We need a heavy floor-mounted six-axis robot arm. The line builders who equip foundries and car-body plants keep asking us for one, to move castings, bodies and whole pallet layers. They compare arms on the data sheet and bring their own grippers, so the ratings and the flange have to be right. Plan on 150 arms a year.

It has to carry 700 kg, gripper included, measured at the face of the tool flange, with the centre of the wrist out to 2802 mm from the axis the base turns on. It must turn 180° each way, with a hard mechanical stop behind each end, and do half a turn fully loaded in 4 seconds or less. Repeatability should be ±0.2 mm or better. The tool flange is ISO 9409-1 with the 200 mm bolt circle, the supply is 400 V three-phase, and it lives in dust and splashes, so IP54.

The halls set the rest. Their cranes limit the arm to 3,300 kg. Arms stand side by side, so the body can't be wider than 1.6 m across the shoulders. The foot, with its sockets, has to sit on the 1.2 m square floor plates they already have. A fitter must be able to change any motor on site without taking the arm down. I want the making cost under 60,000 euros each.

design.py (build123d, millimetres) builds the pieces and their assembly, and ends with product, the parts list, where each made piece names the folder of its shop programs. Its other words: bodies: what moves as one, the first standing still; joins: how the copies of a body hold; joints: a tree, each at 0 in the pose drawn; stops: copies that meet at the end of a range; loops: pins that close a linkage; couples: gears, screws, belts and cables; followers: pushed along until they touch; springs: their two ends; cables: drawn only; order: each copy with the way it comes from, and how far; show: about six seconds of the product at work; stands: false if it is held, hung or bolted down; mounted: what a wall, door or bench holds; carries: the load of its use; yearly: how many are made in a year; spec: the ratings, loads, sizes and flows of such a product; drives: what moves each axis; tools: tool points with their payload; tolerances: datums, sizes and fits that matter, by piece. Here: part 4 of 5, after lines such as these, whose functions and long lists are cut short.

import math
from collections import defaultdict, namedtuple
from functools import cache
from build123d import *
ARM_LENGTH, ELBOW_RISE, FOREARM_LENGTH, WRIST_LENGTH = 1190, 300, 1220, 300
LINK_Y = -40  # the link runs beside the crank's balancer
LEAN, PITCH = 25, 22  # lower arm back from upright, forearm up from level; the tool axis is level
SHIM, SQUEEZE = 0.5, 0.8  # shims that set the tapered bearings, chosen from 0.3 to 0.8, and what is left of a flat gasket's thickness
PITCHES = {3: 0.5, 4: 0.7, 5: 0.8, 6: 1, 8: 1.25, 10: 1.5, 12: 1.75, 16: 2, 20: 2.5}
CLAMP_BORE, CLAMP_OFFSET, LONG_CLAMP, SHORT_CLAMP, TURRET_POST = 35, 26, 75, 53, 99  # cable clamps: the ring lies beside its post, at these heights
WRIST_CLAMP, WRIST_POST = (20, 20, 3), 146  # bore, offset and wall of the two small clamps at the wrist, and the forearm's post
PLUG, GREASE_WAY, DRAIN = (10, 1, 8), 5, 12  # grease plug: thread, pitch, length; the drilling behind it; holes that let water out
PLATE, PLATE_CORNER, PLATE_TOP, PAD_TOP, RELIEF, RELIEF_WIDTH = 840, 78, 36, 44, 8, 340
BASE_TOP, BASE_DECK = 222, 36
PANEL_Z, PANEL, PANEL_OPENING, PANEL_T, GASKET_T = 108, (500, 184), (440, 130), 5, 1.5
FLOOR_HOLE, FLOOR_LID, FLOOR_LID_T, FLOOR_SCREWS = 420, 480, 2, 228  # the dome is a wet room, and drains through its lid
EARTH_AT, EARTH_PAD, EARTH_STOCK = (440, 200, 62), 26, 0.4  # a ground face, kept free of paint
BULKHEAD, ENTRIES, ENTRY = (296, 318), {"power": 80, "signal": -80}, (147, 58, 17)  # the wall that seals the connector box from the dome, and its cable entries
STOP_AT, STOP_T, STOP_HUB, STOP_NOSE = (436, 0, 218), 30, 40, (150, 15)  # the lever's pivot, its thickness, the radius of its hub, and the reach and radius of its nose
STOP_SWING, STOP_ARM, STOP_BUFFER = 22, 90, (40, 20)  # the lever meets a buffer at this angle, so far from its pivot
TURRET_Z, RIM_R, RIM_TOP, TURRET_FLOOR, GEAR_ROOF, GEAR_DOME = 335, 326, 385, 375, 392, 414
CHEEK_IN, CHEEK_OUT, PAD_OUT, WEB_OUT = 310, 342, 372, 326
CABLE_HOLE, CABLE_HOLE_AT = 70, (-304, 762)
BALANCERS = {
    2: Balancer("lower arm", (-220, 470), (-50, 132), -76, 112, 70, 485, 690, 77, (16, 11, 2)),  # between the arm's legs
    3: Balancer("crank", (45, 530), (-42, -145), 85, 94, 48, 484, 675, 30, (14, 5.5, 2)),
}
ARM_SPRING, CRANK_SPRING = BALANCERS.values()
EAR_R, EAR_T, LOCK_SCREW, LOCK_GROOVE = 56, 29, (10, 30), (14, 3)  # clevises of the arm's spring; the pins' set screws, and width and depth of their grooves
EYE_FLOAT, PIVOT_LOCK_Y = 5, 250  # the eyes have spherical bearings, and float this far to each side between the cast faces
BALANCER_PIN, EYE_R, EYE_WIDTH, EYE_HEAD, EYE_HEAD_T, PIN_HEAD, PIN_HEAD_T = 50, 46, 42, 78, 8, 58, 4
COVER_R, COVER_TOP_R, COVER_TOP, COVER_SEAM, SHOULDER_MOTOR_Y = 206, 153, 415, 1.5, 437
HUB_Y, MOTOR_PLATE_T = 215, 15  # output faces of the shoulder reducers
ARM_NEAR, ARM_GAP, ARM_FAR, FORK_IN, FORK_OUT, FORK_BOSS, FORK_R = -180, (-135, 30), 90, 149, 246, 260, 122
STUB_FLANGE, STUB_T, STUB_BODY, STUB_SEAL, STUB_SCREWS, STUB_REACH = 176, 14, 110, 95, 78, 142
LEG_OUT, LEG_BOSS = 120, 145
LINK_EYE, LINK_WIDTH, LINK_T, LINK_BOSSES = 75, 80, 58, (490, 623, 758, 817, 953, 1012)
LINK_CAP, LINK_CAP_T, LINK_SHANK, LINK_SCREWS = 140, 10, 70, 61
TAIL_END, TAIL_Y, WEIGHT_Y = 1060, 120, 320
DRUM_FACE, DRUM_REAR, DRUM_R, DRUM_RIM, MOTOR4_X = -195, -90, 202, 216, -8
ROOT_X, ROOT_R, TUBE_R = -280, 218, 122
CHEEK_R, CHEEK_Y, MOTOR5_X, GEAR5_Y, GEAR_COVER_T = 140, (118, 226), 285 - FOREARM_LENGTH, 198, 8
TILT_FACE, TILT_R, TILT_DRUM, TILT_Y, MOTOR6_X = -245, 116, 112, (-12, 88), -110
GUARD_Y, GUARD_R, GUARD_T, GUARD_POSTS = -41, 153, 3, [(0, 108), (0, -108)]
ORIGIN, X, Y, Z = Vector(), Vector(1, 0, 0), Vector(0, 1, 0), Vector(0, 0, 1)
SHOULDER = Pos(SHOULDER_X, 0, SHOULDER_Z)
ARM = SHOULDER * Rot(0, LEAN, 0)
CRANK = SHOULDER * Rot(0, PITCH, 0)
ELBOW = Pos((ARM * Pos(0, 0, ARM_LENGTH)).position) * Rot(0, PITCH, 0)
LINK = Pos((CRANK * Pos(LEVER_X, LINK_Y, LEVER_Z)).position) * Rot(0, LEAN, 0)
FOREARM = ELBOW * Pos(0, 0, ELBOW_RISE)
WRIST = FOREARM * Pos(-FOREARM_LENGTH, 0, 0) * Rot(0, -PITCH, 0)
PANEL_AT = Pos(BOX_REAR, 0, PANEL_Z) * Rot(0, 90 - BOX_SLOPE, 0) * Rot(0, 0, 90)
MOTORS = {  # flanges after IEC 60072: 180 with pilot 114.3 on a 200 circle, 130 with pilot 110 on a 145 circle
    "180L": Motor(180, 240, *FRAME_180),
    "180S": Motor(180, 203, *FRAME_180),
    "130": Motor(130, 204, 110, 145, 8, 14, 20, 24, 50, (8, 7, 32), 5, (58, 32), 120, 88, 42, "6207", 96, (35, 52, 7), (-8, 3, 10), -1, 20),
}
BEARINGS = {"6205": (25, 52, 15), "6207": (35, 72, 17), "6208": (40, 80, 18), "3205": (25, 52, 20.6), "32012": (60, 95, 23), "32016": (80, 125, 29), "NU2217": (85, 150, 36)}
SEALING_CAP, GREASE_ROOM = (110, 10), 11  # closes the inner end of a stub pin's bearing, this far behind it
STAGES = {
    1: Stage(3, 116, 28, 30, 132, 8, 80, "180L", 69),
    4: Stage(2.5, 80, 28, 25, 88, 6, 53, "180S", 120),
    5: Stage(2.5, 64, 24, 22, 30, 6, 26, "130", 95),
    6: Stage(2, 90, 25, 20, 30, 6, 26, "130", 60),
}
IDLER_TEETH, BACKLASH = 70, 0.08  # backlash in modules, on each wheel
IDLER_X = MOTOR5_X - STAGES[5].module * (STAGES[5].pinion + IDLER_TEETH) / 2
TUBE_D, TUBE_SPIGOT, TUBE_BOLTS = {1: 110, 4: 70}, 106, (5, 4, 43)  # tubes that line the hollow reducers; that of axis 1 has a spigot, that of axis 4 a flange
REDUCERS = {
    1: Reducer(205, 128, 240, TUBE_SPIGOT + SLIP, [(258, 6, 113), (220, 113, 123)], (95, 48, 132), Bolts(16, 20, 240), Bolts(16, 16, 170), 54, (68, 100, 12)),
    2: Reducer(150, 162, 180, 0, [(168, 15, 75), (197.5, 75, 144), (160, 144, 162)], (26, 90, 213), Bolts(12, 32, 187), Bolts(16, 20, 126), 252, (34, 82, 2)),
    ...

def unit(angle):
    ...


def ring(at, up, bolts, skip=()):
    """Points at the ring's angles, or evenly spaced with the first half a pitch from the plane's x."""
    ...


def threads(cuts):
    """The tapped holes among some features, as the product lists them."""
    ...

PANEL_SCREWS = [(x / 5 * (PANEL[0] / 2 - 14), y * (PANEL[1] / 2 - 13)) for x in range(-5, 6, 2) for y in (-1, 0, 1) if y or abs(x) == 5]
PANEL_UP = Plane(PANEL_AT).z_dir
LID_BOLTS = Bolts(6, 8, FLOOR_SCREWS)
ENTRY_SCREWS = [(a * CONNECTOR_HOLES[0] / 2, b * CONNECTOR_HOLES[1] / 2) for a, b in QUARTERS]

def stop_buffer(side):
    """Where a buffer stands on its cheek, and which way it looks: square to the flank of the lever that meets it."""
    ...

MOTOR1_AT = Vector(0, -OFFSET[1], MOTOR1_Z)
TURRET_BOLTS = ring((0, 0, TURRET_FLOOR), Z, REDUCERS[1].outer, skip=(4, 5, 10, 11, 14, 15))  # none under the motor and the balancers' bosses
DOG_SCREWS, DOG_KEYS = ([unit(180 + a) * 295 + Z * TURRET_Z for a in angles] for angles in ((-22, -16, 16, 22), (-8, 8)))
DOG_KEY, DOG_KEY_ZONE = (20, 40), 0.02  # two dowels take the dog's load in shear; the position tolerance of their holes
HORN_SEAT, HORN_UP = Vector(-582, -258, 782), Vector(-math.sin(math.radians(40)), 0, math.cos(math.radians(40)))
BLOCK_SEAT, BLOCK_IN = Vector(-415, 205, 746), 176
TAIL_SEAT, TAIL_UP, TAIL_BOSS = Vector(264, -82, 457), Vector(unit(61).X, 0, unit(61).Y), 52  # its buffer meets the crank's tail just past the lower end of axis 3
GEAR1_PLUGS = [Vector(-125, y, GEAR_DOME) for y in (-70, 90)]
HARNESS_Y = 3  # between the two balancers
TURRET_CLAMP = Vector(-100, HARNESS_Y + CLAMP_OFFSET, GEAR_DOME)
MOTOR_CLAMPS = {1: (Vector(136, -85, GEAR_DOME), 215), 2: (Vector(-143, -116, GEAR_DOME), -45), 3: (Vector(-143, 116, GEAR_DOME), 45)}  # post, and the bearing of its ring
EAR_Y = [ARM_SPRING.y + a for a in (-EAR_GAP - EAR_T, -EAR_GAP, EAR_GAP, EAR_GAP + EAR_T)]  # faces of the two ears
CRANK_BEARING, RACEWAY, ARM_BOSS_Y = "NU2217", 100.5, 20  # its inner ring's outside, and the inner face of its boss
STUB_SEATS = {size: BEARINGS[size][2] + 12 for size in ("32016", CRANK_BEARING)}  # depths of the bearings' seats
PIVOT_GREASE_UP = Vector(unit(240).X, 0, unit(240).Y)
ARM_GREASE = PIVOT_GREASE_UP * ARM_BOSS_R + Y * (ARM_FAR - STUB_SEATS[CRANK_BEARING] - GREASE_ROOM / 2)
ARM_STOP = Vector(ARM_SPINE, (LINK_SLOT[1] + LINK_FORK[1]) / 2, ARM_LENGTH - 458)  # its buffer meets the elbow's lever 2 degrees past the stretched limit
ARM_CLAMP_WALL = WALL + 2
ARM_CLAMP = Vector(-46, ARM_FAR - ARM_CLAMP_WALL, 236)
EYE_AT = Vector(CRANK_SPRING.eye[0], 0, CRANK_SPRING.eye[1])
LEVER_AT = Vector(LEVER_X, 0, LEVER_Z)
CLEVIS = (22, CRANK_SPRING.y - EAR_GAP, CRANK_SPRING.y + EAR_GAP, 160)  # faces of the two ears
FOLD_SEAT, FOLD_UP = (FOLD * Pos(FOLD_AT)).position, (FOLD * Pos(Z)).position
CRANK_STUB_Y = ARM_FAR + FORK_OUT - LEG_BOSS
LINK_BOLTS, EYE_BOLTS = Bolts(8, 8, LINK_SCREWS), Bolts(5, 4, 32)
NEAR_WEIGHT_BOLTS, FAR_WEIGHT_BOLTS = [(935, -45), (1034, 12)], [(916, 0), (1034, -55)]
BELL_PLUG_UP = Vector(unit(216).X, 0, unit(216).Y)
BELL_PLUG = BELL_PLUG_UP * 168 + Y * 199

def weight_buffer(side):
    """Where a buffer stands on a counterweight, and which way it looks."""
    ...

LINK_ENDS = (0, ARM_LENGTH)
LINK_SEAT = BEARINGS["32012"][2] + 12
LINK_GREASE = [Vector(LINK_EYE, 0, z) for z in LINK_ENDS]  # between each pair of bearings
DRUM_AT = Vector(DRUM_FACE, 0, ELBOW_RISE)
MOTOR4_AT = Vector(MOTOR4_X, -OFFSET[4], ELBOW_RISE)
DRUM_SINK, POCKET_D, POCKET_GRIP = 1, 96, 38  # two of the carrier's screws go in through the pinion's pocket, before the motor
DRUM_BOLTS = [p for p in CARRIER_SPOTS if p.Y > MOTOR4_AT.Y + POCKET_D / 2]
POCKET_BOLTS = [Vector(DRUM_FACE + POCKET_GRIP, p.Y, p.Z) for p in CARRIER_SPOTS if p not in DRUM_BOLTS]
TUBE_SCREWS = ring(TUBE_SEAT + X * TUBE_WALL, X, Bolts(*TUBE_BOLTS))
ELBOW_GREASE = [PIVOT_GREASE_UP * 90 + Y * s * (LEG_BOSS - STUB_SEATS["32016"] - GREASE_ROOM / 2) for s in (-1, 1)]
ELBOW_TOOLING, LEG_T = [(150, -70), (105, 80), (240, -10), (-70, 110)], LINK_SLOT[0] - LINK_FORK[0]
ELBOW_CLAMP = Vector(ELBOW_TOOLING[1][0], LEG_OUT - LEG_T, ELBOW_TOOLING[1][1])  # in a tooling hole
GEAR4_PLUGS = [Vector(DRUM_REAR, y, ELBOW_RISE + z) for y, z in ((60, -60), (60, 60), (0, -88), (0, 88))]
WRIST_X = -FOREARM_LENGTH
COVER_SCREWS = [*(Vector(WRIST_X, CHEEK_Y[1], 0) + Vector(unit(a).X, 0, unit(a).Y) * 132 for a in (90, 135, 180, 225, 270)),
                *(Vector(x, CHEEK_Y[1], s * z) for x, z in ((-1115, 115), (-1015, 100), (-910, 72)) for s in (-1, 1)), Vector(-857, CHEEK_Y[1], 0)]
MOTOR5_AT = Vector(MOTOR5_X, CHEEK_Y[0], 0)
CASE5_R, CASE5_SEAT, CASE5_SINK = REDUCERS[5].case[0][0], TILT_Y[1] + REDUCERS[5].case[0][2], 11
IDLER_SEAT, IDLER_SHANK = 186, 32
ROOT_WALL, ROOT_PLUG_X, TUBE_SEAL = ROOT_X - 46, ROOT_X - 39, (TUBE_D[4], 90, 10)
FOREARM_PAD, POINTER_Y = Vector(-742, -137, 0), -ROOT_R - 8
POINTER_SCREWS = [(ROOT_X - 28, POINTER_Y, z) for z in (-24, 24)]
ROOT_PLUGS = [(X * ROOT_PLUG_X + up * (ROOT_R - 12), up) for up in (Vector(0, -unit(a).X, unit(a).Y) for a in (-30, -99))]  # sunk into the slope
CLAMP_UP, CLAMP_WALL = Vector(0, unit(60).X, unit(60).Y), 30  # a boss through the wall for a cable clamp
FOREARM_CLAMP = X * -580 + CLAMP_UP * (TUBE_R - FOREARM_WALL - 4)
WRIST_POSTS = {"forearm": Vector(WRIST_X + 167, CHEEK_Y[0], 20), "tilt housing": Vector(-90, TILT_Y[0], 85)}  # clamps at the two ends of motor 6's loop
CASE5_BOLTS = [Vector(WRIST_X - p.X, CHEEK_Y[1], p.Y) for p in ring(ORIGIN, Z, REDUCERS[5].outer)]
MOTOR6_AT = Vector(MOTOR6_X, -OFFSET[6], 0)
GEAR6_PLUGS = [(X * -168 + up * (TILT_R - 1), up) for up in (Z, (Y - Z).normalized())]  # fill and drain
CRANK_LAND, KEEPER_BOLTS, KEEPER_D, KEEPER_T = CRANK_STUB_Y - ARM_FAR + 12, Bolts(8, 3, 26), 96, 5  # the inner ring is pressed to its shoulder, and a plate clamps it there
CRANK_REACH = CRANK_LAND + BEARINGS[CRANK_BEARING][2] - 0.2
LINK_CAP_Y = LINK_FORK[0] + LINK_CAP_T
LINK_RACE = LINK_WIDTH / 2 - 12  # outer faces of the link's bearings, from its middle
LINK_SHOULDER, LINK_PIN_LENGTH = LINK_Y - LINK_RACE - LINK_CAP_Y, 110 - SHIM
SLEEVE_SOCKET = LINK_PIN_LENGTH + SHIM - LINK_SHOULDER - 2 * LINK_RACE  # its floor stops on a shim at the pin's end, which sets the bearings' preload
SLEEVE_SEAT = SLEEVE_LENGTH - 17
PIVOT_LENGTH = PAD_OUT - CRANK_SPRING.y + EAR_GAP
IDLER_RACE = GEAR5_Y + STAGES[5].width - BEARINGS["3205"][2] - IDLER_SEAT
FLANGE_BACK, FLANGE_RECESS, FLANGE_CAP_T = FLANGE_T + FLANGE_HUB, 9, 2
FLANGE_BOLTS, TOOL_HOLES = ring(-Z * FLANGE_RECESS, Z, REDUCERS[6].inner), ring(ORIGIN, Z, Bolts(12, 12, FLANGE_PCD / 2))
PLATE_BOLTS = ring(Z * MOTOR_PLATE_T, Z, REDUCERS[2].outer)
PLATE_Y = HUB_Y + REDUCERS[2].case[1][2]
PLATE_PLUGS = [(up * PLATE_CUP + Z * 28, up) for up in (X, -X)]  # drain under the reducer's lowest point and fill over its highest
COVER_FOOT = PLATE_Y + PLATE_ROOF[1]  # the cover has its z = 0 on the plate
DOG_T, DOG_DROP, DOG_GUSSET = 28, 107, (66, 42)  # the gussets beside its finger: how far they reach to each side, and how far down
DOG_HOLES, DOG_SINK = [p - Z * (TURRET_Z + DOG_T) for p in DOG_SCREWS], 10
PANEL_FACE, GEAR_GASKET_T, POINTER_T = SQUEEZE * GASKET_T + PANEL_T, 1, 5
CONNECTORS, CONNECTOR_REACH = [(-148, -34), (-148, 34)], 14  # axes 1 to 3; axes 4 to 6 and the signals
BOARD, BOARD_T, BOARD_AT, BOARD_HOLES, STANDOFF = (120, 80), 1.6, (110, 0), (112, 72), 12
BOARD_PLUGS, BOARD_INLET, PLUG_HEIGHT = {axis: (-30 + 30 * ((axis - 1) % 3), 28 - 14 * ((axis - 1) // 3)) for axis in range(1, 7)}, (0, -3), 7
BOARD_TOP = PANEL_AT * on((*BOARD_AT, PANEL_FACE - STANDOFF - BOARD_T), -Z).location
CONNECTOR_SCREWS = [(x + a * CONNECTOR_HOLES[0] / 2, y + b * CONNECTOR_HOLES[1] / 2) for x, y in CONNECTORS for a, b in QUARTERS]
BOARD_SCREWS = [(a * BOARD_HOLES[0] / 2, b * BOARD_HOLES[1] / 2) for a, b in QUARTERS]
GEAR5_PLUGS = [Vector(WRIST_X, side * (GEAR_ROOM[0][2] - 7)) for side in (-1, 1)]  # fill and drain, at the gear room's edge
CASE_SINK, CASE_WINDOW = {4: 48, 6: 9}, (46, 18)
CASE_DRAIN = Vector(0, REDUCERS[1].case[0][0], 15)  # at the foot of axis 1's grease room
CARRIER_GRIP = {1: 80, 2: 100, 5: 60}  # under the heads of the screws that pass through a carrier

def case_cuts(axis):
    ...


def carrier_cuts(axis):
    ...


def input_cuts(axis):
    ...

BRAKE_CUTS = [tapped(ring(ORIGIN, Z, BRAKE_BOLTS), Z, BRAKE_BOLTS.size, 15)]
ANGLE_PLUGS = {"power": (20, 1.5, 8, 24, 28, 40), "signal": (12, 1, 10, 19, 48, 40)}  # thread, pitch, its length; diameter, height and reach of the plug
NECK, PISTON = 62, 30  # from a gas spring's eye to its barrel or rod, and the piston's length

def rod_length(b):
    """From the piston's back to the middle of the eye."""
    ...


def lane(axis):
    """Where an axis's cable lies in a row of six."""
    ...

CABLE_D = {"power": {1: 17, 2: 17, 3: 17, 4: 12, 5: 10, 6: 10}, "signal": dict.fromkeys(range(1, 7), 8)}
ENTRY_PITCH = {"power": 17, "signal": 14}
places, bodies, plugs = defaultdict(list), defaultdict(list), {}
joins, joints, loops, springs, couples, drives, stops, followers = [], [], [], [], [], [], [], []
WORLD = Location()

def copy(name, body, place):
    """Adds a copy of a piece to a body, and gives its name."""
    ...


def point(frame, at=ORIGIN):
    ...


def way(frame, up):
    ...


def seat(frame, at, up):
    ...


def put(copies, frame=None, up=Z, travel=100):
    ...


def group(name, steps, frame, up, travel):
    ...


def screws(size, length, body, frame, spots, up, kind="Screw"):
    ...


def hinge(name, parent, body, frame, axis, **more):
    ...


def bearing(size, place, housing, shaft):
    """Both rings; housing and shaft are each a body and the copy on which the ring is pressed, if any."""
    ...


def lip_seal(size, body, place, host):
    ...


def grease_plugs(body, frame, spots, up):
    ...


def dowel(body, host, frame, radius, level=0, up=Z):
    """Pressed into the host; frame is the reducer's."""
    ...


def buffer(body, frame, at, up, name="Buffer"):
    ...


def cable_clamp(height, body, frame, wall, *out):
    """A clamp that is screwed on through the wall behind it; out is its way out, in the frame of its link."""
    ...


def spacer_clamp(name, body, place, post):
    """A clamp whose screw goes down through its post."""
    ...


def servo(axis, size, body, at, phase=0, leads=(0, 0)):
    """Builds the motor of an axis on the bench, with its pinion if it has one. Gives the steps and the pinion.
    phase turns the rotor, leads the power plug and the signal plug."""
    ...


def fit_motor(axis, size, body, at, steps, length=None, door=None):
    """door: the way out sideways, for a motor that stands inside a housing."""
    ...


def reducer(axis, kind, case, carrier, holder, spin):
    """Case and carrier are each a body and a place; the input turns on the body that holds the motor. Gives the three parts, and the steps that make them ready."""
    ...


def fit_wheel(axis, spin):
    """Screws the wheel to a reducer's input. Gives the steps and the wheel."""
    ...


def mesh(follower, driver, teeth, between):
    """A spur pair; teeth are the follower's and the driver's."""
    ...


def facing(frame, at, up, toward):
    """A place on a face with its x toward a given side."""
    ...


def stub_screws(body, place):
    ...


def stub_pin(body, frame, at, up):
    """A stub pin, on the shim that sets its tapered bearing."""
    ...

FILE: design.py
def crank_pin():
    """The pin takes its inner ring on the bench, and slides through the crank's bore and the lip seal into the rollers."""
    place = seat(CRANK, Y * CRANK_STUB_Y, Y)
    end = place * Pos(0, 0, -CRANK_LAND - BEARINGS[CRANK_BEARING][2])
    pin, inner, keeper = copy("Crank pin", "crank", place), copy(f"Bearing {CRANK_BEARING} inner ring", "crank", end), seat(end, ORIGIN, -Z)
    joins.append([inner, pin, "press"])
    steps = [put(pin), put(inner, place, -Z, 45), put(copy("Keeper plate", "crank", keeper), keeper, Z, 10),
             screws(KEEPER_BOLTS.size, 16, "crank", keeper, ring(Z * KEEPER_T, Z, KEEPER_BOLTS), Z, "Button screw")]
    return [*group("crank pin", steps, place, Z, CRANK_REACH + 60), stub_screws("crank", place)]


def stub_bearing(size, body, host, frame, mouth, up, pin_body=None):
    """Cap, bearing and lip seal of a pivot. Without pin_body the inner ring comes later, on its pin."""
    place = seat(frame, mouth, up)
    floor = place * Pos(0, 0, -STUB_SEATS[size])
    cap = copy("Sealing cap", body, floor * Pos(0, 0, -SEALING_CAP[1] - GREASE_ROOM))
    rings = bearing(size, floor, (body, None), (pin_body, None)) if pin_body else [copy(f"Bearing {size} outer ring", body, floor)]
    joins.extend([piece, host, "press"] for piece in (cap, rings[0]))
    return [put(cap, frame, up, 75), put(rings, frame, up, 55),
            put(lip_seal((STUB_SEAL if pin_body else STUB_BODY, BEARINGS[size][1], 10), body, place * Pos(0, 0, -10), host), frame, up, 15)]


def link_pin(body, frame):
    """Pins one end of the link in its fork."""
    place, sleeve = seat(frame, LEVER_AT + Y * LINK_CAP_Y, -Y), seat(frame, LEVER_AT + Y * (LINK_Y + LINK_RACE), Y)
    return [put(copy("Link pin", body, place), frame, -Y, LINK_PIN_LENGTH + 15), screws(8, 20, body, place, ring(Z * (LINK_CAP_T - 5), Z, LINK_BOLTS), Z, "Painted screw"),
            put(copy("Link shim", body, sleeve * Pos(0, 0, SLEEVE_SOCKET - SHIM)), frame, Y, 60),
            put(copy("Link sleeve", body, sleeve), frame, Y, 60), screws(16, 45, body, sleeve, [Z * SLEEVE_SEAT], Z)]


def balancer(axis, host):
    """A gas spring with its joints; host is the place of the link that it pushes. Gives its three parts."""
    b, name = BALANCERS[axis], f"balancer {axis}"
    foot, head = Vector(b.pivot[0], b.y, b.pivot[1]), (host * Pos(b.eye[0], b.y, b.eye[1])).position
    place, length = Plane(foot, x_dir=Y.cross(head - foot), z_dir=head - foot).location, (head - foot).length
    top = place * Pos(0, 0, length)
    parts = [copy(f"Balancer {axis} barrel", f"{name} barrel", place), *(copy(f"Balancer {axis} {part}", f"{name} rod", top) for part in ("rod", "eye"))]
    hinge(f"{name} pivot", "turret", f"{name} barrel", place, Y)
    joints.append({"name": f"{name} stroke", "type": "slide", "on": f"{name} barrel", "moves": f"{name} rod", "at": point(place, Z * 350), "axis": way(place, Z),
                   "range": [b.shut - length, b.open - length]})
    loops.append({"between": [f"{name} rod", b.host], "at": point(top), "axis": [0, 1, 0]})
    springs.append({"copy": parts[1], "from": [f"{name} barrel", point(top, -Z * rod_length(b))], "to": [f"{name} rod", point(top, -Z * NECK)]})
    return parts


def lock_screw(body, frame, centre, up):
    """The set screw that stands in a pin's groove."""
    top = Vector(centre) + up * (BALANCER_PIN / 2 - LOCK_GROOVE[1] + LOCK_SCREW[1])
    return put(copy("Set screw M{}x{}".format(*LOCK_SCREW), body, seat(frame, top, up)), frame, up, LOCK_SCREW[1] + 6)


def spring_pin(body, frame, x, z, travel):
    """Pins an eye of the arm's spring in its clevis."""
    return [put(copy("Spring pin", body, seat(frame, (x, EAR_Y[3], z), Y)), frame, Y, travel), lock_screw(body, frame, (x, EAR_Y[3] - EAR_T / 2, z), -X)]


# Rated and peak torque in N m and speed in degrees a second, from motors of 48, 30 and 20 N m, 2.5-fold overload and 80% efficiency. They run at up to 3000 rpm;
# the shoulder's two reach 4200 by field weakening. With 700 kg on the flange the weights ask up to 18500 N m of axis 2 and 12000 of axis 3.
# The gas springs, at their rated force, cut that to 8300 and 9570, within the rated torque in every pose. At the wrist the rated torque is the load moment that is allowed.
RATINGS = {1: (8500, 21000, 80), 2: (9600, 24000, 100), 3: (9600, 24000, 100), 4: (3400, 8500, 114), 5: (3400, 8500, 70), 6: (1750, 4300, 158)}
# Axes 2 and 3 each have their whole range, but not in every pairing: the controller keeps them within STRETCH of each other, where the parallelogram
# is open and the links pass each other, and buffers in the lower arm and on the crank stand behind those limits. Each range is listed by itself
hinge("axis 1", "base", "turret", Pos(0, 0, BASE_TOP), Z, range=[-180, 180])
hinge("axis 2", "turret", "lower arm", SHOULDER, -Y, range=[-60 + LEAN, 105 + LEAN], after={"axis 3": 45 + PITCH})
hinge("axis 3", "turret", "crank", SHOULDER, -Y, range=[-30 + PITCH, 140 + PITCH], after={"axis 2": 35 + LEAN})
hinge("elbow", "lower arm", "elbow housing", ELBOW, -Y)
hinge("link foot", "crank", "link", LINK, -Y)
loops.append({"between": ["link", "elbow housing"], "at": point(LINK, Z * ARM_LENGTH), "axis": [0, 1, 0]})
hinge("axis 4", "elbow housing", "forearm", FOREARM * Pos(ROOT_X, 0, 0), -X, range=[-200, 200])
hinge("axis 5", "forearm", "tilt housing", WRIST * Pos(0, CHEEK_Y[0], 0), -Y, range=[-115 - PITCH, 115 - PITCH])
hinge("axis 6", "tilt housing", "flange", WRIST * Pos(TILT_FACE, 0, 0), -X, range=[-360, 360])


CLAMPS = {"turret": facing(WORLD, TURRET_CLAMP, Z, -Y), "lower arm": facing(ARM, ARM_CLAMP, -Y, -X),
          "elbow housing": facing(ELBOW, ELBOW_CLAMP, -Y, Vector(-unit(30).X, 0, unit(30).Y)), "forearm": facing(FOREARM, FOREARM_CLAMP, -CLAMP_UP, CLAMP_UP.cross(X))}
MOTOR_CLAMP_AT = {axis: facing(WORLD, at, Z, unit(a)) for axis, (at, a) in MOTOR_CLAMPS.items()}
LOOP_CLAMPS = {body: facing(frame, WRIST_POSTS[body], -Y, X) for body, frame in (("forearm", FOREARM), ("tilt housing", WRIST))}
LOOP_Y, LOOP_HEIGHT = -26, 14  # motor 6's leads lie between the tilt housing and the guard plate


def build_base():
    steps = [put(copy("Base", "base", WORLD)), put(copy("Floor lid", "base", Pos(0, 0, RELIEF - FLOOR_LID_T)), WORLD, -Z, 10),
             screws(6, 12, "base", WORLD, ring(Z * (RELIEF - FLOOR_LID_T), -Z, LID_BOLTS), -Z, "Button screw")]
    face, earth = PANEL_AT * Pos(0, 0, SQUEEZE * GASKET_T), seat(WORLD, EARTH_AT, X)
    panel, outer = copy("Connector panel", "base", face), face * Pos(0, 0, PANEL_T)
    posts = [copy("Standoff", "base", seat(outer, (BOARD_AT[0] + x, BOARD_AT[1] + y, 0), -Z)) for x, y in BOARD_SCREWS]
    nuts = [copy("Clinch nut", "base", seat(face, p, -Z)) for p in CONNECTOR_SCREWS]
    joins.extend([p, panel, "press"] for p in posts + nuts)
    board = seat(outer, (*BOARD_AT, -STANDOFF), -Z)
    for kind, y in ENTRIES.items():
        entry = seat(WORLD, (BULKHEAD[1], y, PANEL_Z), X)
        steps += [put(copy(f"{kind.capitalize()} entry", "base", entry), WORLD, X, 200), screws(5, 25, "base", entry, [(*p, ENTRY[2]) for p in ENTRY_SCREWS], Z)]
    # The stop dog pushes the lever over from either side, so that axis 1 has its full turn and meets a buffer 1.5 degrees past each end.
    lever, pin = copy("Stop lever", "stop lever", Pos(STOP_AT)), copy("Stop pin", "base", Pos(STOP_AT))
    joins.append([pin, "Base-1", "press"])
    hinge("stop lever", "base", "stop lever", Pos(STOP_AT), Z, range=[-STOP_SWING, STOP_SWING])
    followers.append({"joint": "stop lever", "between": [lever, "Stop dog-1"], "pushed": True})
    for side in (-1, 1):
        steps.append(buffer("base", WORLD, *stop_buffer(side), "Lever buffer"))
        stops.append({"joint": "stop lever", "at": -side * STOP_SWING, "between": [lever, *steps[-1]["put"]]})
    steps += [put(lever, WORLD, Z, 40), put(pin, WORLD, Z, 90),
              put(copy("Cable lug", "base", earth), WORLD, X, 80), put(copy("Toothed washer", "base", earth * Pos(0, 0, 1)), WORLD, X, 80), screws(8, 16, "base", earth, [Z * 1.8], Z),
              put(copy("Panel gasket", "base", PANEL_AT), PANEL_AT, Z, 10),
              *group("panel", [put(panel), put(posts, face, Z, 15), put(nuts, face, -Z, 10), put(copy("Encoder board", "base", board), face, -Z, 10),
                               screws(3, 8, "base", board, [(*p, BOARD_T) for p in BOARD_SCREWS], Z),
                               put([copy("Base connector", "base", outer * Pos(p)) for p in CONNECTORS], face, Z, 20),
                               screws(4, 12, "base", outer, [(*p, 4) for p in CONNECTOR_SCREWS], Z)], face, Z, 40),
              screws(6, 16, "base", outer, PANEL_SCREWS, Z)]
    return steps


def build_turret():
    """Gives the steps for the turret, and those for motor 1, which goes in once the gas springs are pinned."""
    at, s, r = Pos(0, 0, BASE_TOP), STAGES[1], REDUCERS[1]
    spin = at * Rot(0, 0, -90)
    parts, ready = reducer(1, 1, ("turret", at), ("base", at), "turret", spin)
    tube, turret = copy("Cable tube 1", "base", at), copy("Turret", "turret", WORLD)
    bush = copy("Pivot bush", "turret", seat(WORLD, (CRANK_SPRING.pivot[0], -PAD_OUT, CRANK_SPRING.pivot[1]), -Y))
    keys = [copy("Dowel {}x{}".format(*DOG_KEY), "turret", Pos(p - Z * DOG_KEY[1] / 2)) for p in DOG_KEYS]
    joins.extend([[tube, parts[1], "glue"], *([piece, turret, "press"] for piece in (bush, *keys))])
    wheel_steps, wheel = fit_wheel(1, spin)
    motor_at = facing(WORLD, MOTOR1_AT, Z, X)
    motor, pinion = servo(1, s.motor, "turret", motor_at, 90 + 180 / s.pinion, (-90, 0))
    mesh("rotor 1", "input 1", (s.pinion, s.wheel), [pinion, wheel])
    clamps = [step for place in (CLAMPS["turret"], *MOTOR_CLAMP_AT.values()) for step in spacer_clamp("Turret clamp", "turret", place, TURRET_POST)]
    return [*group("reducer 1", [*ready, grease_plugs("turret", at, [CASE_DRAIN], Y)], WORLD, Z, 30), screws(16, 110, "base", at, ring(Z * CARRIER_GRIP[1], Z, r.inner), Z), put(tube, WORLD, Z, 160), *wheel_steps,
            *group("turret", [put(turret), put(lip_seal((TUBE_D[1], 130, 12), "turret", Pos(0, 0, GEAR_ROOF), turret), WORLD, -Z, 80), put(bush, WORLD, -Y, 70),
                              put(keys, WORLD, -Z, 25), put(copy("Stop dog", "turret", Pos(0, 0, TURRET_Z)), WORLD, -Z, 25),
                              screws(12, 35, "turret", WORLD, [p - Z * (DOG_T - DOG_SINK) for p in DOG_SCREWS], -Z, "Painted screw"),
                              grease_plugs("turret", WORLD, GEAR1_PLUGS, Z), *clamps,
                              buffer("turret", WORLD, HORN_SEAT, HORN_UP), buffer("turret", WORLD, BLOCK_SEAT, -X), buffer("turret", WORLD, TAIL_SEAT, TAIL_UP)], WORLD, Z, 200),
            screws(16, 70, "turret", WORLD, [p - Z for p in TURRET_BOLTS], Z)], fit_motor(1, s.motor, "turret", motor_at, motor, door=[700, 0, 0])


def build_link():
    link = copy("Parallel link", "link", LINK)
    steps = [put(link), grease_plugs("link", LINK, LINK_GREASE, X)]
    for z, body in zip(LINK_ENDS, ("crank", "elbow housing")):
        for side in (-1, 1):
            mouth = seat(LINK, (0, side * LINK_WIDTH / 2, z), Y * side)
            steps += [put(bearing("32012", mouth * Pos(0, 0, -LINK_SEAT), ("link", link), (body, None)), mouth, Z, 40),
                      put(lip_seal((LINK_SHANK, BEARINGS["32012"][1], 10), "link", mouth * Pos(0, 0, -10), link), mouth, Z, 15)]
    return group("link", steps, LINK, Z, 300)

def build_shoulder():
    """Lower arm, crank, link and both gas springs are joined on the bench, lowered between the housings and caught by the two reducers.
    The springs go in empty, and are charged when the robot is whole."""
    arm, r = copy("Lower arm", "lower arm", ARM), REDUCERS[2]
    eye = seat(CRANK, EYE_AT + Y * (CLEVIS[0] + EYE_HEAD_T), -Y)
    crank = [put(copy("Crank", "crank", CRANK)), buffer("crank", CRANK, FOLD_SEAT, FOLD_UP), *build_link(), *link_pin("crank", CRANK), put(balancer(3, CRANK), CRANK, -Z, 130),
             put(copy("Eye pin", "crank", eye), eye, Z, 130), screws(5, 12, "crank", eye, ring(Z * (EYE_HEAD_T - 5), Z, EYE_BOLTS), Z)]
    steps = group("lower arm", [put(arm), *stub_bearing(CRANK_BEARING, "lower arm", arm, ARM, Y * ARM_FAR, Y),
                                grease_plugs("lower arm", ARM, [ARM_GREASE], PIVOT_GREASE_UP), buffer("lower arm", ARM, ARM_STOP, X),
                                *cable_clamp(SHORT_CLAMP, "lower arm", ARM, ARM_CLAMP_WALL, Z * 20, Y * -30, X * 400),
                                put(balancer(2, ARM), ARM, -Z, 420), *spring_pin("lower arm", ARM, *ARM_SPRING.eye, 230), *group("crank", crank, CRANK, Y, 380),
                                *crank_pin(), grease_plugs("crank", CRANK, [BELL_PLUG], BELL_PLUG_UP)], WORLD, Z, 800)
    for axis, side, body, frame in ((2, -1, "lower arm", ARM), (3, 1, "crank", CRANK)):
        def at(y):
            return facing(SHOULDER, Y * side * y, Y * side, -Z)
        output = seat(frame, Y * side * HUB_Y, Y * side)
        motor, _ = servo(axis, "180L", "turret", at(SHOULDER_MOTOR_Y), leads=(-90, 90 + 90 * side))
        _, ready = reducer(axis, 2, ("turret", at(HUB_Y)), (body, output), "turret", at(HUB_Y))
        steps += [*group(f"reducer {axis}", ready, output, Z, 200),
                  screws(16, 130, body, output, ring(Z * CARRIER_GRIP[2], Z, r.inner), Z),
                  *group(f"plate {axis}", [put(copy("Motor plate", "turret", at(PLATE_Y))), *(grease_plugs("turret", at(PLATE_Y), [p], up) for p, up in PLATE_PLUGS)], output, Z, 80),
                  screws(12, 110, "turret", at(PLATE_Y), PLATE_BOLTS, Z),
                  put(copy("Shoulder cover", "turret", at(COVER_FOOT)), output, Z, 70),
                  *fit_motor(axis, "180L", "turret", at(SHOULDER_MOTOR_Y), motor, 70)]
    return steps


def build_pivots():
    """Pins both gas springs to the turret."""
    pivot = seat(WORLD, (CRANK_SPRING.pivot[0], PAD_OUT, CRANK_SPRING.pivot[1]), Y)
    end = seat(pivot, -Z * PIVOT_LENGTH, -Z)
    return [*spring_pin("turret", WORLD, *ARM_SPRING.pivot, 520), put(copy("Pivot pin", "turret", pivot), WORLD, Y, PIVOT_LENGTH + 10),
            lock_screw("turret", WORLD, (CRANK_SPRING.pivot[0], PIVOT_LOCK_Y, CRANK_SPRING.pivot[1]), X),
            {"put": [copy("End washer 62", "turret", end)], "path": [[0, -270, 0], [600, 0, 0]]},  # motor 1 is not in yet
            put(copy("Screw M12x25", "turret", end * Pos(0, 0, 5)), WORLD, -Y, 470)]  # through the hollow bush


def build_wrist():
    at, s, r = facing(WRIST, (FLANGE_BACK - WRIST_LENGTH, 0, 0), X, -Y), STAGES[6], REDUCERS[6]
    face, motor_at = seat(WRIST, (-WRIST_LENGTH, 0, 0), -X), facing(WRIST, MOTOR6_AT, X, Z)
    parts, ready = reducer(6, 6, ("tilt housing", at), ("flange", at), "tilt housing", at)
    wheel_steps, wheel = fit_wheel(6, at)
    motor, pinion = servo(6, s.motor, "tilt housing", motor_at, -90 + 180 / s.pinion, (270, 90))
    mesh("rotor 6", "input 6", (s.pinion, s.wheel), [pinion, wheel])
    guard = seat(WRIST, Y * GUARD_Y, -Y)
    return [put(copy("Tilt housing", "tilt housing", WRIST)), *(grease_plugs("tilt housing", WRIST, [p], up) for p, up in GEAR6_PLUGS), *group("reducer 6", ready + wheel_steps, at, -Z, 110),
            screws(8, 40, "tilt housing", at, ring(Z * (r.case[0][1] + CASE_SINK[6]), -Z, r.outer), -Z),
            put(copy("Tool flange", "flange", face), face, Z, 30), screws(12, 30, "flange", face, [p - Z * 12.5 for p in FLANGE_BOLTS], Z),
            put(copy("Flange cap", "flange", face * Pos(0, 0, -FLANGE_RECESS)), face, Z, 15), screws(4, 10, "flange", face, [Z * (FLANGE_CAP_T - FLANGE_RECESS)], Z, "Button screw"),
            *spacer_clamp("Wrist clamp", "tilt housing", LOOP_CLAMPS["tilt housing"], LOOP_HEIGHT), put(copy("Guard plate", "tilt housing", guard), guard, Z, 10), screws(8, 16, "tilt housing", guard, [(*p, GUARD_T) for p in GUARD_POSTS], Z, "Button screw"),
            *fit_motor(6, s.motor, "tilt housing", motor_at, motor)]


def build_forearm():
    s, r, forearm = STAGES[5], REDUCERS[5], copy("Forearm", "forearm", FOREARM)
    at, output = seat(FOREARM, (WRIST_X, TILT_Y[1], 0), Y), seat(WRIST, Y * TILT_Y[1], Y)
    parts, ready = reducer(5, 5, ("forearm", at * Rot(0, 0, 180)), ("tilt housing", output), "forearm", at)
    wheel_steps, wheel = fit_wheel(5, at)
    post, gear_at = seat(FOREARM, (IDLER_X, IDLER_SEAT, 0), Y), seat(FOREARM, (IDLER_X, GEAR5_Y, 0), Y)
    pin, idler = copy("Idler pin", "forearm", post), copy("Idler", "idler", gear_at * Rot(0, 0, 180 / IDLER_TEETH))
    joins.append([pin, forearm, "press"])
    hinge("idler", "forearm", "idler", gear_at, Z)
    motor_at = facing(FOREARM, MOTOR5_AT, -Y, X)
    motor, pinion = servo(5, s.motor, "forearm", motor_at, 0, (220, -40))
    mesh("idler", "input 5", (IDLER_TEETH, s.wheel), [idler, wheel])
    mesh("rotor 5", "idler", (s.pinion, IDLER_TEETH), [pinion, idler])
    top, cover_y = IDLER_RACE + BEARINGS["3205"][2], SQUEEZE * GEAR_GASKET_T + GEAR_COVER_T
    cover = seat(FOREARM, Y * (CHEEK_Y[1] + cover_y), -Y)
    return [put(forearm), *cable_clamp(LONG_CLAMP, "forearm", FOREARM, CLAMP_WALL, X * -450), *spacer_clamp("Forearm clamp", "forearm", LOOP_CLAMPS["forearm"], WRIST_POST),
            put(pin, post, Z, 80), *fit_motor(5, s.motor, "forearm", motor_at, motor),
            *(grease_plugs("forearm", FOREARM, [p], up) for p, up in ROOT_PLUGS),
            put(lip_seal(TUBE_SEAL, "forearm", seat(FOREARM, X * ROOT_WALL, -X), forearm), FOREARM, X, 60),
            *group("reducer 5", ready, at, -Z, 100), screws(10, 40, "forearm", FOREARM, [p - Y * CASE5_SINK for p in CASE5_BOLTS], Y),
            *group("wrist", build_wrist(), at, -Z, 30), screws(12, 80, "tilt housing", output, ring(Z * CARRIER_GRIP[5], Z, r.inner), Z), *wheel_steps,
            *group("idler", [put(idler), put(bearing("3205", post * Pos(0, 0, IDLER_RACE), ("idler", idler), ("forearm", None)), post, Z, 30)], post, Z, 50),
            put(copy("Idler washer", "forearm", post * Pos(0, 0, top)), post, Z, 10), screws(6, 12, "forearm", post, [Z * (top + 2)], Z, "Button screw"),
            put(copy("Gear gasket", "forearm", seat(FOREARM, Y * (CHEEK_Y[1] + GEAR_GASKET_T), -Y)), at, Z, 10),
            put(copy("Gear cover", "forearm", cover), at, Z, 10), grease_plugs("forearm", cover, [p - Z * 2 for p in GEAR5_PLUGS], -Z),
            screws(6, 20, "forearm", FOREARM, [p + Y * cover_y for p in COVER_SCREWS], Y, "Button screw"),
            put(copy("Zero pointer", "forearm", seat(FOREARM, Y * POINTER_Y, -Y)), FOREARM, -Y, 10),
            screws(5, 16, "forearm", FOREARM, [Vector(p) - Y * POINTER_T for p in POINTER_SCREWS], -Y, "Painted button screw")]


def build_upper_arm():
    s, r, housing = STAGES[4], REDUCERS[4], copy("Elbow housing", "elbow housing", ELBOW)
    at = facing(ELBOW, DRUM_AT, -X, -Y)
    parts, ready = reducer(4, 4, ("forearm", at), ("elbow housing", at), "elbow housing", at)
    tube, dowel_step = copy("Cable tube 4", "elbow housing", at), dowel("elbow housing", housing, at, r.inner.r)
    wheel_steps, wheel = fit_wheel(4, at)
    motor_at = facing(ELBOW, MOTOR4_AT, X, Z)
    motor, pinion = servo(4, s.motor, "elbow housing", motor_at, -90 + 180 / s.pinion, (180, 180))
    mesh("rotor 4", "input 4", (s.pinion, s.wheel), [pinion, wheel])
    bearings = [step for side in (-1, 1) for step in stub_bearing("32016", "elbow housing", housing, ELBOW, Y * side * LEG_BOSS, Y * side, "lower arm")]
    pins = [step for side in (-1, 1) for step in stub_pin("lower arm", ARM, (0, side * FORK_OUT, ARM_LENGTH), Y * side)]
    steps = [*build_forearm(), *group("reducer 4", ready, at, -Z, 50), screws(12, 50, "forearm", at, ring(Z * (r.case[0][1] + CASE_SINK[4]), -Z, r.outer), -Z, "Painted screw"),
             *wheel_steps,
             *group("elbow housing", [put(housing), dowel_step, grease_plugs("elbow housing", ELBOW, GEAR4_PLUGS, X), grease_plugs("elbow housing", ELBOW, ELBOW_GREASE, PIVOT_GREASE_UP), *bearings,
                                      put(tube, at, Z, 280), screws(TUBE_BOLTS[0], 16, "elbow housing", ELBOW, TUBE_SCREWS, X),
                                      *cable_clamp(LONG_CLAMP, "elbow housing", ELBOW, LEG_T, Z * 420)], at, -Z, 280),
             screws(16, 130, "elbow housing", ELBOW, [p - X * DRUM_SINK for p in DRUM_BOLTS], X), screws(16, 70, "elbow housing", ELBOW, POCKET_BOLTS, X),
             *fit_motor(4, s.motor, "elbow housing", motor_at, motor)]
    return [*group("upper arm", steps, ARM, Z, 400), *pins, *link_pin("elbow housing", ELBOW)]


def build_weights():
    near, far = copy("Near counterweight", "crank", CRANK), copy("Far counterweight", "crank", CRANK)
    return [put(near, CRANK, -Y, 30), screws(20, 170, "crank", CRANK, [(x, TAIL_Y - 110, z) for x, z in NEAR_WEIGHT_BOLTS], Y),
            put(far, CRANK, Y, 30), screws(20, 240, "crank", CRANK, [(x, WEIGHT_Y, z) for x, z in FAR_WEIGHT_BOLTS], Y),
            *(buffer("crank", CRANK, *weight_buffer(side)) for side in (-1, 1))]


base_steps, (turret_steps, motor_steps) = build_base(), build_turret()
order = base_steps + turret_steps + build_shoulder() + build_pivots() + motor_steps + build_upper_arm() + build_weights()


# ================================================================ product
YELLOW, BLACK = "#f4b01c paint", "#29292b paint"
IRON, GEAR_STEEL, PIN_STEEL, ALUMINIUM = "ductile iron", "case-hardening steel 16MnCr5", "alloy steel 42CrMo4", "aluminium 6061-T6"
MADE = {
    **{name: (IRON, YELLOW) for name in ("Base", "Turret", "Stop dog", "Lower arm", "Crank", "Parallel link", "Elbow housing", "Forearm", "Tilt housing", "Motor plate")},
    **{name: ("cast iron", YELLOW) for name in ("Near counterweight", "Far counterweight")},
    **{name: (PIN_STEEL, YELLOW) for name in ("Stub pin", "Crank pin", "Stop pin", "Link pin", "Link sleeve")},
    **{name: (PIN_STEEL, "blackened steel") for name in ("Eye pin", "Pivot pin", "Pivot bush", "Spring pin", "Idler pin")},
    **{f"{name} {axis}": (GEAR_STEEL, "steel") for name in ("Wheel", "Pinion") for axis in STAGES},
    **{f"{name} {side}": (ALUMINIUM, BLACK) for name in ("Motor flange", "End shield") for side in (180, 130)},
    **{f"Motor frame {size}": ("aluminium 6063-T6", BLACK) for size in MOTORS},
    **{f"Motor shaft {size}": (PIN_STEEL, "steel") for size in MOTORS},
    **{f"Cable tube {axis}": ("steel C45", "zinc steel") for axis in TUBE_D}, "Floor lid": ("mild steel S235", "zinc steel"),
    "Connector panel": ("mild steel S235", YELLOW), "Zero pointer": ("structural steel S355", YELLOW), "Stub shim": ("steel DC01", "steel"),
    **{name: ("rubber NBR", "black rubber") for name in ("Panel gasket", "Gear gasket", "Cap gasket")},
    "Idler": (GEAR_STEEL, "steel"), "Shoulder cover": ("aluminium A356", YELLOW), "Gear cover": (ALUMINIUM, YELLOW),
    "Guard plate": ("mild steel S235", "#45454a paint"), "Tool flange": ("steel C45", "blackened steel"), "Flange cap": ("mild steel S235", "blackened steel"),
    "Encoder cap": ("PA6-GF30", "#29292b plastic"), "Encoder board": ("FR4", "green"), "Stop lever": ("structural steel S355", YELLOW),
    "Keeper plate": ("structural steel S355", "blackened steel"),
}


def bought(name, material, finish, grams, **more):
    return {"bought": name, "material": material, "finish": finish, "grams": grams, **more}


def male(d, pitch, length):
    return [{"male": True, "d": d, "pitch": pitch, "from": [0, 0, 0], "to": [0, 0, -length]}]


pieces = {name: {"folder": name.lower().replace(" ", "_"), "material": material, "finish": finish} for name, (material, finish) in MADE.items()}
MAIN_BEARINGS = {1: "tapered roller main bearings for a tilting moment of 60 kN m",  # the loaded arm tilts axis 1 with 40 kN m at rest and 53 when it brakes
                 5: "a rating of 3700 N m (peak 9300), main bearings for a tilting moment of 7 kN m (peak 14)"}  # the RV-380N class, whose pin ring is 252 across
for kind, r in REDUCERS.items():
    label = f"{'hollow ' * bool(r.bore)}two-stage cycloidal reducer {2 * max(r.case)[0]:g} mm, 1:{r.ratio}, with {MAIN_BEARINGS.get(kind, 'main bearings')} and seals"
    for part, cuts, kg in zip(("case", "carrier", "input"), (case_cuts(kind), carrier_cuts(kind), input_cuts(kind)), r.kg):
        pieces[f"Reducer {kind} {part}"] = bought(label, "steel", YELLOW if part == "case" else "steel", 1000 * kg, threads=threads(cuts))
for size, watts, torque, stator_g, rotor_g in (("180L", 7500, 48, 10100, 9600), ("180S", 4700, 30, 7400, 6900), ("130", 4000, 20, 3900, 3600)):
    label = f"frameless servo motor {MOTORS[size].stator} mm, 400 V {watts} W {torque} N m, with thermistor"
    pieces |= {f"Stator {size}": bought(label, "steel", "copper", stator_g), f"Rotor {size}": bought(label, "steel", "steel", rotor_g)}
for side, torque, grams in ((180, 110, 3200), (130, 30, 1500)):
    label = f"spring-applied holding brake 24 V 15 W {torque} N m"
    pieces |= {f"Brake {side}": bought(label, "steel", "blackened steel", grams, threads=threads(BRAKE_CUTS)), f"Brake hub {side}": bought(label, "steel", "steel", grams // 8)}
for size, (bore, race, width) in BEARINGS.items():
    kind = "tapered roller" if len(size) == 5 else "ball"
    grade = " 2Z C4" * any(size == m.front for m in MOTORS.values())  # greased for life, and with room for the grip of an aluminium flange
    label = {"6205": "BEARING 6205", CRANK_BEARING: f"cylindrical roller bearing NU 2217 E C3, separable, {bore} x {race} x {width}"}.get(size, f"{kind} bearing {size}{grade}, {bore} x {race} x {width}")
    pieces |= {f"Bearing {size} {part} ring": {"bought": label, "material": "steel", "finish": "steel"} for part in ("outer", "inner")}
for name in places:
    kind, _, size = name.rpartition(" ")
    if kind.lower().endswith("screw"):
        standard = f"ISO7380 {size}" if "utton" in kind else f"ISO4026 {size}" if kind == "Set screw" else f"ISO4762 {size} 12.9"
        pieces[name] = {"bought": standard, "finish": YELLOW if "Painted" in kind else "blackened steel"}
    elif kind == "Tie bolt":
        d, length = map(int, size[1:].split("x"))
        pieces[name] = {"bought": f"socket head tie bolt {size}, class 8.8", "material": "steel", "finish": "blackened steel",
                        "threads": [{"male": True, "d": d, "pitch": PITCHES[d], "from": [0, 0, 24 - length], "to": [0, 0, -length]}]}
    elif kind == "O-ring":
        pieces[name] = {"bought": f"ORING {size}", "material": "rubber NBR", "finish": "black rubber"}
    elif kind == "Dowel":
        pieces[name] = {"bought": f"ISO2338 {size}"}
    elif kind == "Lip seal":
        pieces[name] = {"bought": f"radial lip seal DIN 3760 {size}", "material": "rubber NBR", "finish": "black rubber"}
    elif kind in ("Key", "End washer"):
        pieces[name] = {"bought": f"{'parallel key DIN 6885 A' if kind == 'Key' else 'shaft end washer'} {size}", "material": "steel", "finish": "steel"}
for axis, b in BALANCERS.items():
    label = f"gas spring balancer {b.kilonewtons} kN, stroke {b.open - b.shut}, with spherical plain bearings GE 50 in its eyes and a valve for charging and emptying"
    for part, finish, kg in zip(("barrel", "rod", "eye"), (BLACK, "blackened steel", "blackened steel"), b.kg):
        pieces[f"Balancer {axis} {part}"] = bought(label, "steel", finish, 1000 * kg)
for height in (LONG_CLAMP, SHORT_CLAMP):
    pieces[f"Cable clamp {height}"] = bought(f"cushioned cable clamp {CLAMP_BORE} on a post of {height}, tapped M8", "steel", "blackened steel", 40 + height,
                                             threads=[{"male": False, "d": 8, "pitch": PITCHES[8], "from": [0, 0, 0], "to": [0, 0, height]}])
ENCODER_LABEL = "absolute encoder 20 bit, multi-turn with battery backup, 5 V"
pieces |= {
    "Encoder": bought(ENCODER_LABEL, "aluminium", "aluminium", 90), "Encoder hub": bought(ENCODER_LABEL, "steel", "steel", 15),
    "Turret clamp": bought(f"cushioned cable clamp {CLAMP_BORE} on a spacer of {TURRET_POST}, for M8", "steel", "blackened steel", 110),
    "Wrist clamp": bought(f"cushioned cable clamp {WRIST_CLAMP[0]} for M8", "steel", "blackened steel", 25),
    "Forearm clamp": bought(f"cushioned cable clamp {WRIST_CLAMP[0]} on a spacer of {WRIST_POST}, for M8", "steel", "blackened steel", 170),
    **{f"{kind.capitalize()} entry": bought(f"split cable entry frame size 24 with gasket and six strain-relief grommets for {kind} cables, IP54", "PA6", "black plastic", 130) for kind in ENTRIES},
    "Toothed washer": {"bought": "serrated lock washer DIN 6798 A 8.4", "material": "steel", "finish": "zinc steel"},
    "Lever buffer": bought("polyurethane stop buffer {} x {} with M10 stud".format(*STOP_BUFFER), "steel", YELLOW, 55, threads=male(10, 1.5, 14)),
    "Cable lug": bought("ring cable lug DIN 46234 for 6 mm2 and M8", "copper", "tin", 4),
    "Wave spring": bought("bearing preload wave spring for a bore of 52, four waves of strip 0.6, 300 N at a height of 1.5, free height 3.4", "spring steel", "steel", 3),
    "Sealing cap": bought("sealing cap {}x{}, steel in NBR".format(*SEALING_CAP), "rubber NBR", YELLOW, 70),
    "Link shim": bought("shim ring DIN 988 48x60x0.5, chosen to suit the preload", "steel", "steel", 4),
    "Clinch nut": {"bought": "CLINCH M4"}, "Socket nut": {"bought": "ISO4035 M12x1"},
    "Power plug": bought("motor socket with keyed plug, 4 + 2 poles, 630 V 70 A", "zinc", BLACK, 260, threads=male(20, 1.5, 8)),
    "Angled power plug": bought("angled motor socket M23 with keyed plug, 4 + 2 poles, 630 V 30 A", "zinc", BLACK, 120, threads=male(*ANGLE_PLUGS["power"][:3])),
    "Signal plug": bought("angled encoder socket M12 with keyed plug, 8 poles", "zinc", BLACK, 40, threads=male(*ANGLE_PLUGS["signal"][:3])),
    "Base connector": bought("heavy-duty bulkhead connector size 24 B, six modules, keyed and sealed, 630 V 70 A", "aluminium", YELLOW, 430),
    "Buffer": bought("polyurethane stop buffer 46 x 20 with M10 stud", "steel", YELLOW, 70, threads=male(10, 1.5, 14)),
    "Grease plug": bought("hexagon socket pipe plug DIN 906 M10x1", "steel", "blackened steel", 4, threads=male(*PLUG)),
    "Idler washer": {"bought": "shaft end washer 30", "material": "steel", "finish": "steel"},
    "Standoff": {"bought": f"STANDOFF M3x{STANDOFF}"},
}

# Supply and signals come from the cabinet, which holds the drivers, the brake outputs and the two-channel stop circuit.
# A stop removes the drivers' torque and the brakes' 24 V, so that all six springs close.
#   400 V three-phase, drivers 1 to 3:  25 A each, 62 A peak    connector 1, five modules of two 70 A poles -> 4 x 6 mm2 -> 70 A plugs -> stators 1 to 3
#   400 V three-phase, driver 4:        16 A, 38 A peak         connector 2, a module of three 40 A poles -> 4 x 2.5 mm2 -> 70 A plug -> stator 4
#   400 V three-phase, drivers 5 and 6: 10 A each, 25 A peak    connector 2, two such modules -> 4 x 1.5 mm2 -> 30 A plugs -> stators 5 and 6
#   24 V, brake outputs 1 to 6:         0.63 A each             a six-pole module in each connector -> a pair in each power cable -> brakes
#   5 V, encoder inputs 1 to 6:         0.1 A each              connector 2, two shielded modules -> encoder board -> four pairs -> encoders and thermistors
#   3.6 V, fused cell on that board:    0.05 mA each            a pair in each signal cable -> the encoders' turn counters
# The fourth core of each power cable earths its motor's frame, and a lead of 6 mm2 earths the base. All twelve are torsion cables for 360 degrees a metre:
BEND = 3.3  # radius, in diameters
IN_TUBE = {("power", 1): (22, -26), ("signal", 1): (36, -8), ("power", 2): (-8, -34), ("signal", 2): (6, -18), ("power", 3): (10, 34), ("signal", 3): (26, 20)}
IN_BUNDLE = {("power", 4): (0, 7.4), ("power", 5): (-5.4, -3), ("power", 6): (5.4, -3), ("signal", 4): (-10.4, 5.6), ("signal", 5): (10.4, 5.6), ("signal", 6): (0, -11)}


def route(body, frame, *spots):
    return [(body, (frame * Pos(p)).position) for p in spots]


def beside(line, offset):
    """The line that keeps its place in a bundle round every corner."""
    spots, out = [p for _, p in line], []
    for (body, here), before, after in zip(line, spots[:1] + spots, spots[1:] + spots[-1:]):
        come, go = (here - before, after - here)
        come, go = (come if come.length else go).normalized(), (go if go.length else come).normalized()
        shift = offset - come * (offset.dot(come + go) / come.dot(come + go))
        out.append((body, here + shift))
        offset = shift - go * shift.dot(go)
    return out


def cable(d, line):
    """A cable along straight runs, bent at their corners."""
    spots = [p for _, p in line]
    runs = [(b - a).normalized() for a, b in zip(spots, spots[1:])]
    through = [(line[0][0], spots[0], runs[0])]
    for (body, here), before, after, come, go in zip(line[1:], spots, spots[2:], runs, runs[1:]):
        angle = come.get_angle(go)
        reach = max(BEND * d * math.tan(math.radians(angle) / 2), min(50, 0.2 * (here - before).length, 0.2 * (after - here).length))
        through += [(body, here - come * reach, come), (body, here + go * reach, go)] if angle > 3 else [(body, here, (come + go).normalized())]
    through.append((line[-1][0], spots[-1], runs[-1]))
    return {"d": d, "finish": "black rubber", "through": [[body, point(WORLD, p), way(WORLD, u)] for body, p, u in through]}


def clamped(body, height, *stations):
    """Points on the line through a clamp's ring."""
    return route(body, CLAMPS[body], *((CLAMP_OFFSET, y, height) for y in stations))


BUNDLE = [*route("base", WORLD, (-20, HARNESS_Y, 170)), *clamped("turret", LONG_CLAMP, 80, -75), *route("turret", WORLD, (-285, HARNESS_Y, 730)),
          *route("lower arm", ARM, (-72, ARM_BOSS_Y - 24, -20)), *clamped("lower arm", SHORT_CLAMP, -50), *route("lower arm", ARM, (-100, -35, 400), (-108, -35, 740), (-139, -10, 1000)),
          *clamped("elbow housing", LONG_CLAMP, 45, -50), *route("elbow housing", ELBOW, (40, 0, ELBOW_RISE), (DRUM_REAR + 20, 0, ELBOW_RISE)),
          *route("forearm", FOREARM, (-420, 0, 0)), *clamped("forearm", LONG_CLAMP, 45, -30)]
BEHIND_DRUM = 11  # where motor 4's cables leave the bundle
CONDUIT_D, IN_FORK = 34, slice(7, 11)
# Each cable crosses the connector box in a service loop, so that the panel can be drawn off by 160 with all of them plugged in, for wiring and for the backup cell.
# A loop is its straight from the panel, the corner of its bow, and its straight to the grip
SERVICE_LOOPS = {
    ("power", 1): (45, (370, -155, 175), 85), ("power", 2): (135, (460, 30, 55), 25), ("power", 3): (130, (475, 100, 175), 20),
    ("power", 4): (30, (325, -125, 35), 110), ("power", 5): (135, (390, 40, 155), 25), ("power", 6): (90, (495, -35, 65), 60),
    ("signal", 1): (70, (485, -85, 65), 25), ("signal", 2): (95, (440, 0, 110), 110), ("signal", 3): (170, (375, 10, 50), 45),
    ("signal", 4): (35, (395, 105, 30), 85), ("signal", 5): (30, (345, 65, 160), 70), ("signal", 6): (20, (405, 190, 165), 45),
    "earth": (80, (455, -120, 45), 35), "board": (60, (460, -30, 115), 45),
}


def service_loop(name, start, end, out):
    """From a point behind the panel to the last corner before a cable's grip or terminal, which looks along out."""
    first, bow, last = SERVICE_LOOPS[name]
    return route("base", WORLD, start, start - PANEL_UP * first, bow, end + out * last)


def behind_connector(number, x, y=0):
    return (PANEL_AT * Pos(CONNECTORS[number]) * Pos(x, y, PANEL_FACE - CONNECTOR_REACH)).position


def from_base(kind, axis, foot):
    """From a connector or the encoder board across the box, through the bulkhead, and in a slack bow to the foot of axis 1's tube."""
    beside_middle, low = ENTRY_PITCH[kind] * lane(axis), 62 if kind == "power" else 96
    y = ENTRIES[kind] + beside_middle
    start = behind_connector(axis > 3, beside_middle) if kind == "power" else (BOARD_TOP * Pos(*BOARD_PLUGS[axis], PLUG_HEIGHT)).position
    return [*service_loop((kind, axis), start, Vector(BULKHEAD[1] + ENTRY[2], y, PANEL_Z), X), *route("base", WORLD, (BULKHEAD[0] - 25, y, PANEL_Z), (130, y, low), (foot.X, foot.Y, low))]

def to_motor(kind, axis):
    """From the foot of axis 1's tube to a motor's plug."""
    body, place = plugs[axis][kind]
    power, end = kind == "power", place.position
    plug = route(body, place, X * (80 if axis == 4 else BEND * CABLE_D[kind][axis] + 4), ORIGIN)
    if axis <= 3:
        x, y = IN_TUBE[kind, axis]
        held = route("turret", MOTOR_CLAMP_AT[axis], *((CLAMP_OFFSET, along, LONG_CLAMP + (4 if power else -9)) for along in (-24, 24)))
        tube = [*route("base", WORLD, (x, y, 170)), *route("turret", WORLD, (x, y, 490 if power else 466)), *sorted(held, key=lambda spot: math.hypot(spot[1].X, spot[1].Y))]
        if axis == 1:
            return tube + (route("turret", WORLD, (end.X, end.Y, 494), end) if power else route("turret", WORLD, (150, -150, 490), (116, -138, 610)) + plug)
        side, (hole_x, hole_z) = 2 * axis - 5, CABLE_HOLE_AT
        hole_x, hole_z = (hole_x - 8, hole_z - 6) if power else (hole_x + 12, hole_z + 4)
        spots = [(-168, side * 178, 493 if power else 480), (hole_x, side * 172, hole_z), (hole_x, side * 432, hole_z)]
        return tube[:-1] + route("turret", WORLD, *spots, *([] if power else [(end.X + 36, side * 520, end.Z - 12)])) + plug
    line = beside(BUNDLE, Vector(IN_BUNDLE[kind, axis]))
    if axis == 4:
        turn = (ELBOW.inverse() * Pos(plug[0][1])).position
        return line[:BEHIND_DRUM] + route(body, ELBOW, (turn.X, turn.Y, ELBOW_RISE - 20)) + plug
    if axis == 5:
        return line + (route(body, FOREARM, (-770, 30, -50)) if power else []) + plug
    y, (fall, rise) = LOOP_Y + (-4 if power else 5), (at.X + WRIST_CLAMP[1] for at in WRIST_POSTS.values())
    over = [(rise, y, 129), (rise, MOTOR6_AT.Y, 125)] if power else [(rise, y, 140), (rise, -84, 140), (0, -66, 100), (WRIST.inverse() * Pos(plug[0][1])).position + Y * 58]
    loop = [(60, y, -42), (0, y + 12, -76), (-56, y + 22, -48), (rise, y, 12)]  # 450 between the clamps, where the wrist's swing asks 300 at most
    return [*line, *route("forearm", FOREARM, (-830, y + 40, 83), (-960, y, 83), (fall, y, 83), (fall, y, -45)), *route(body, WRIST, *loop, *over), *plug]
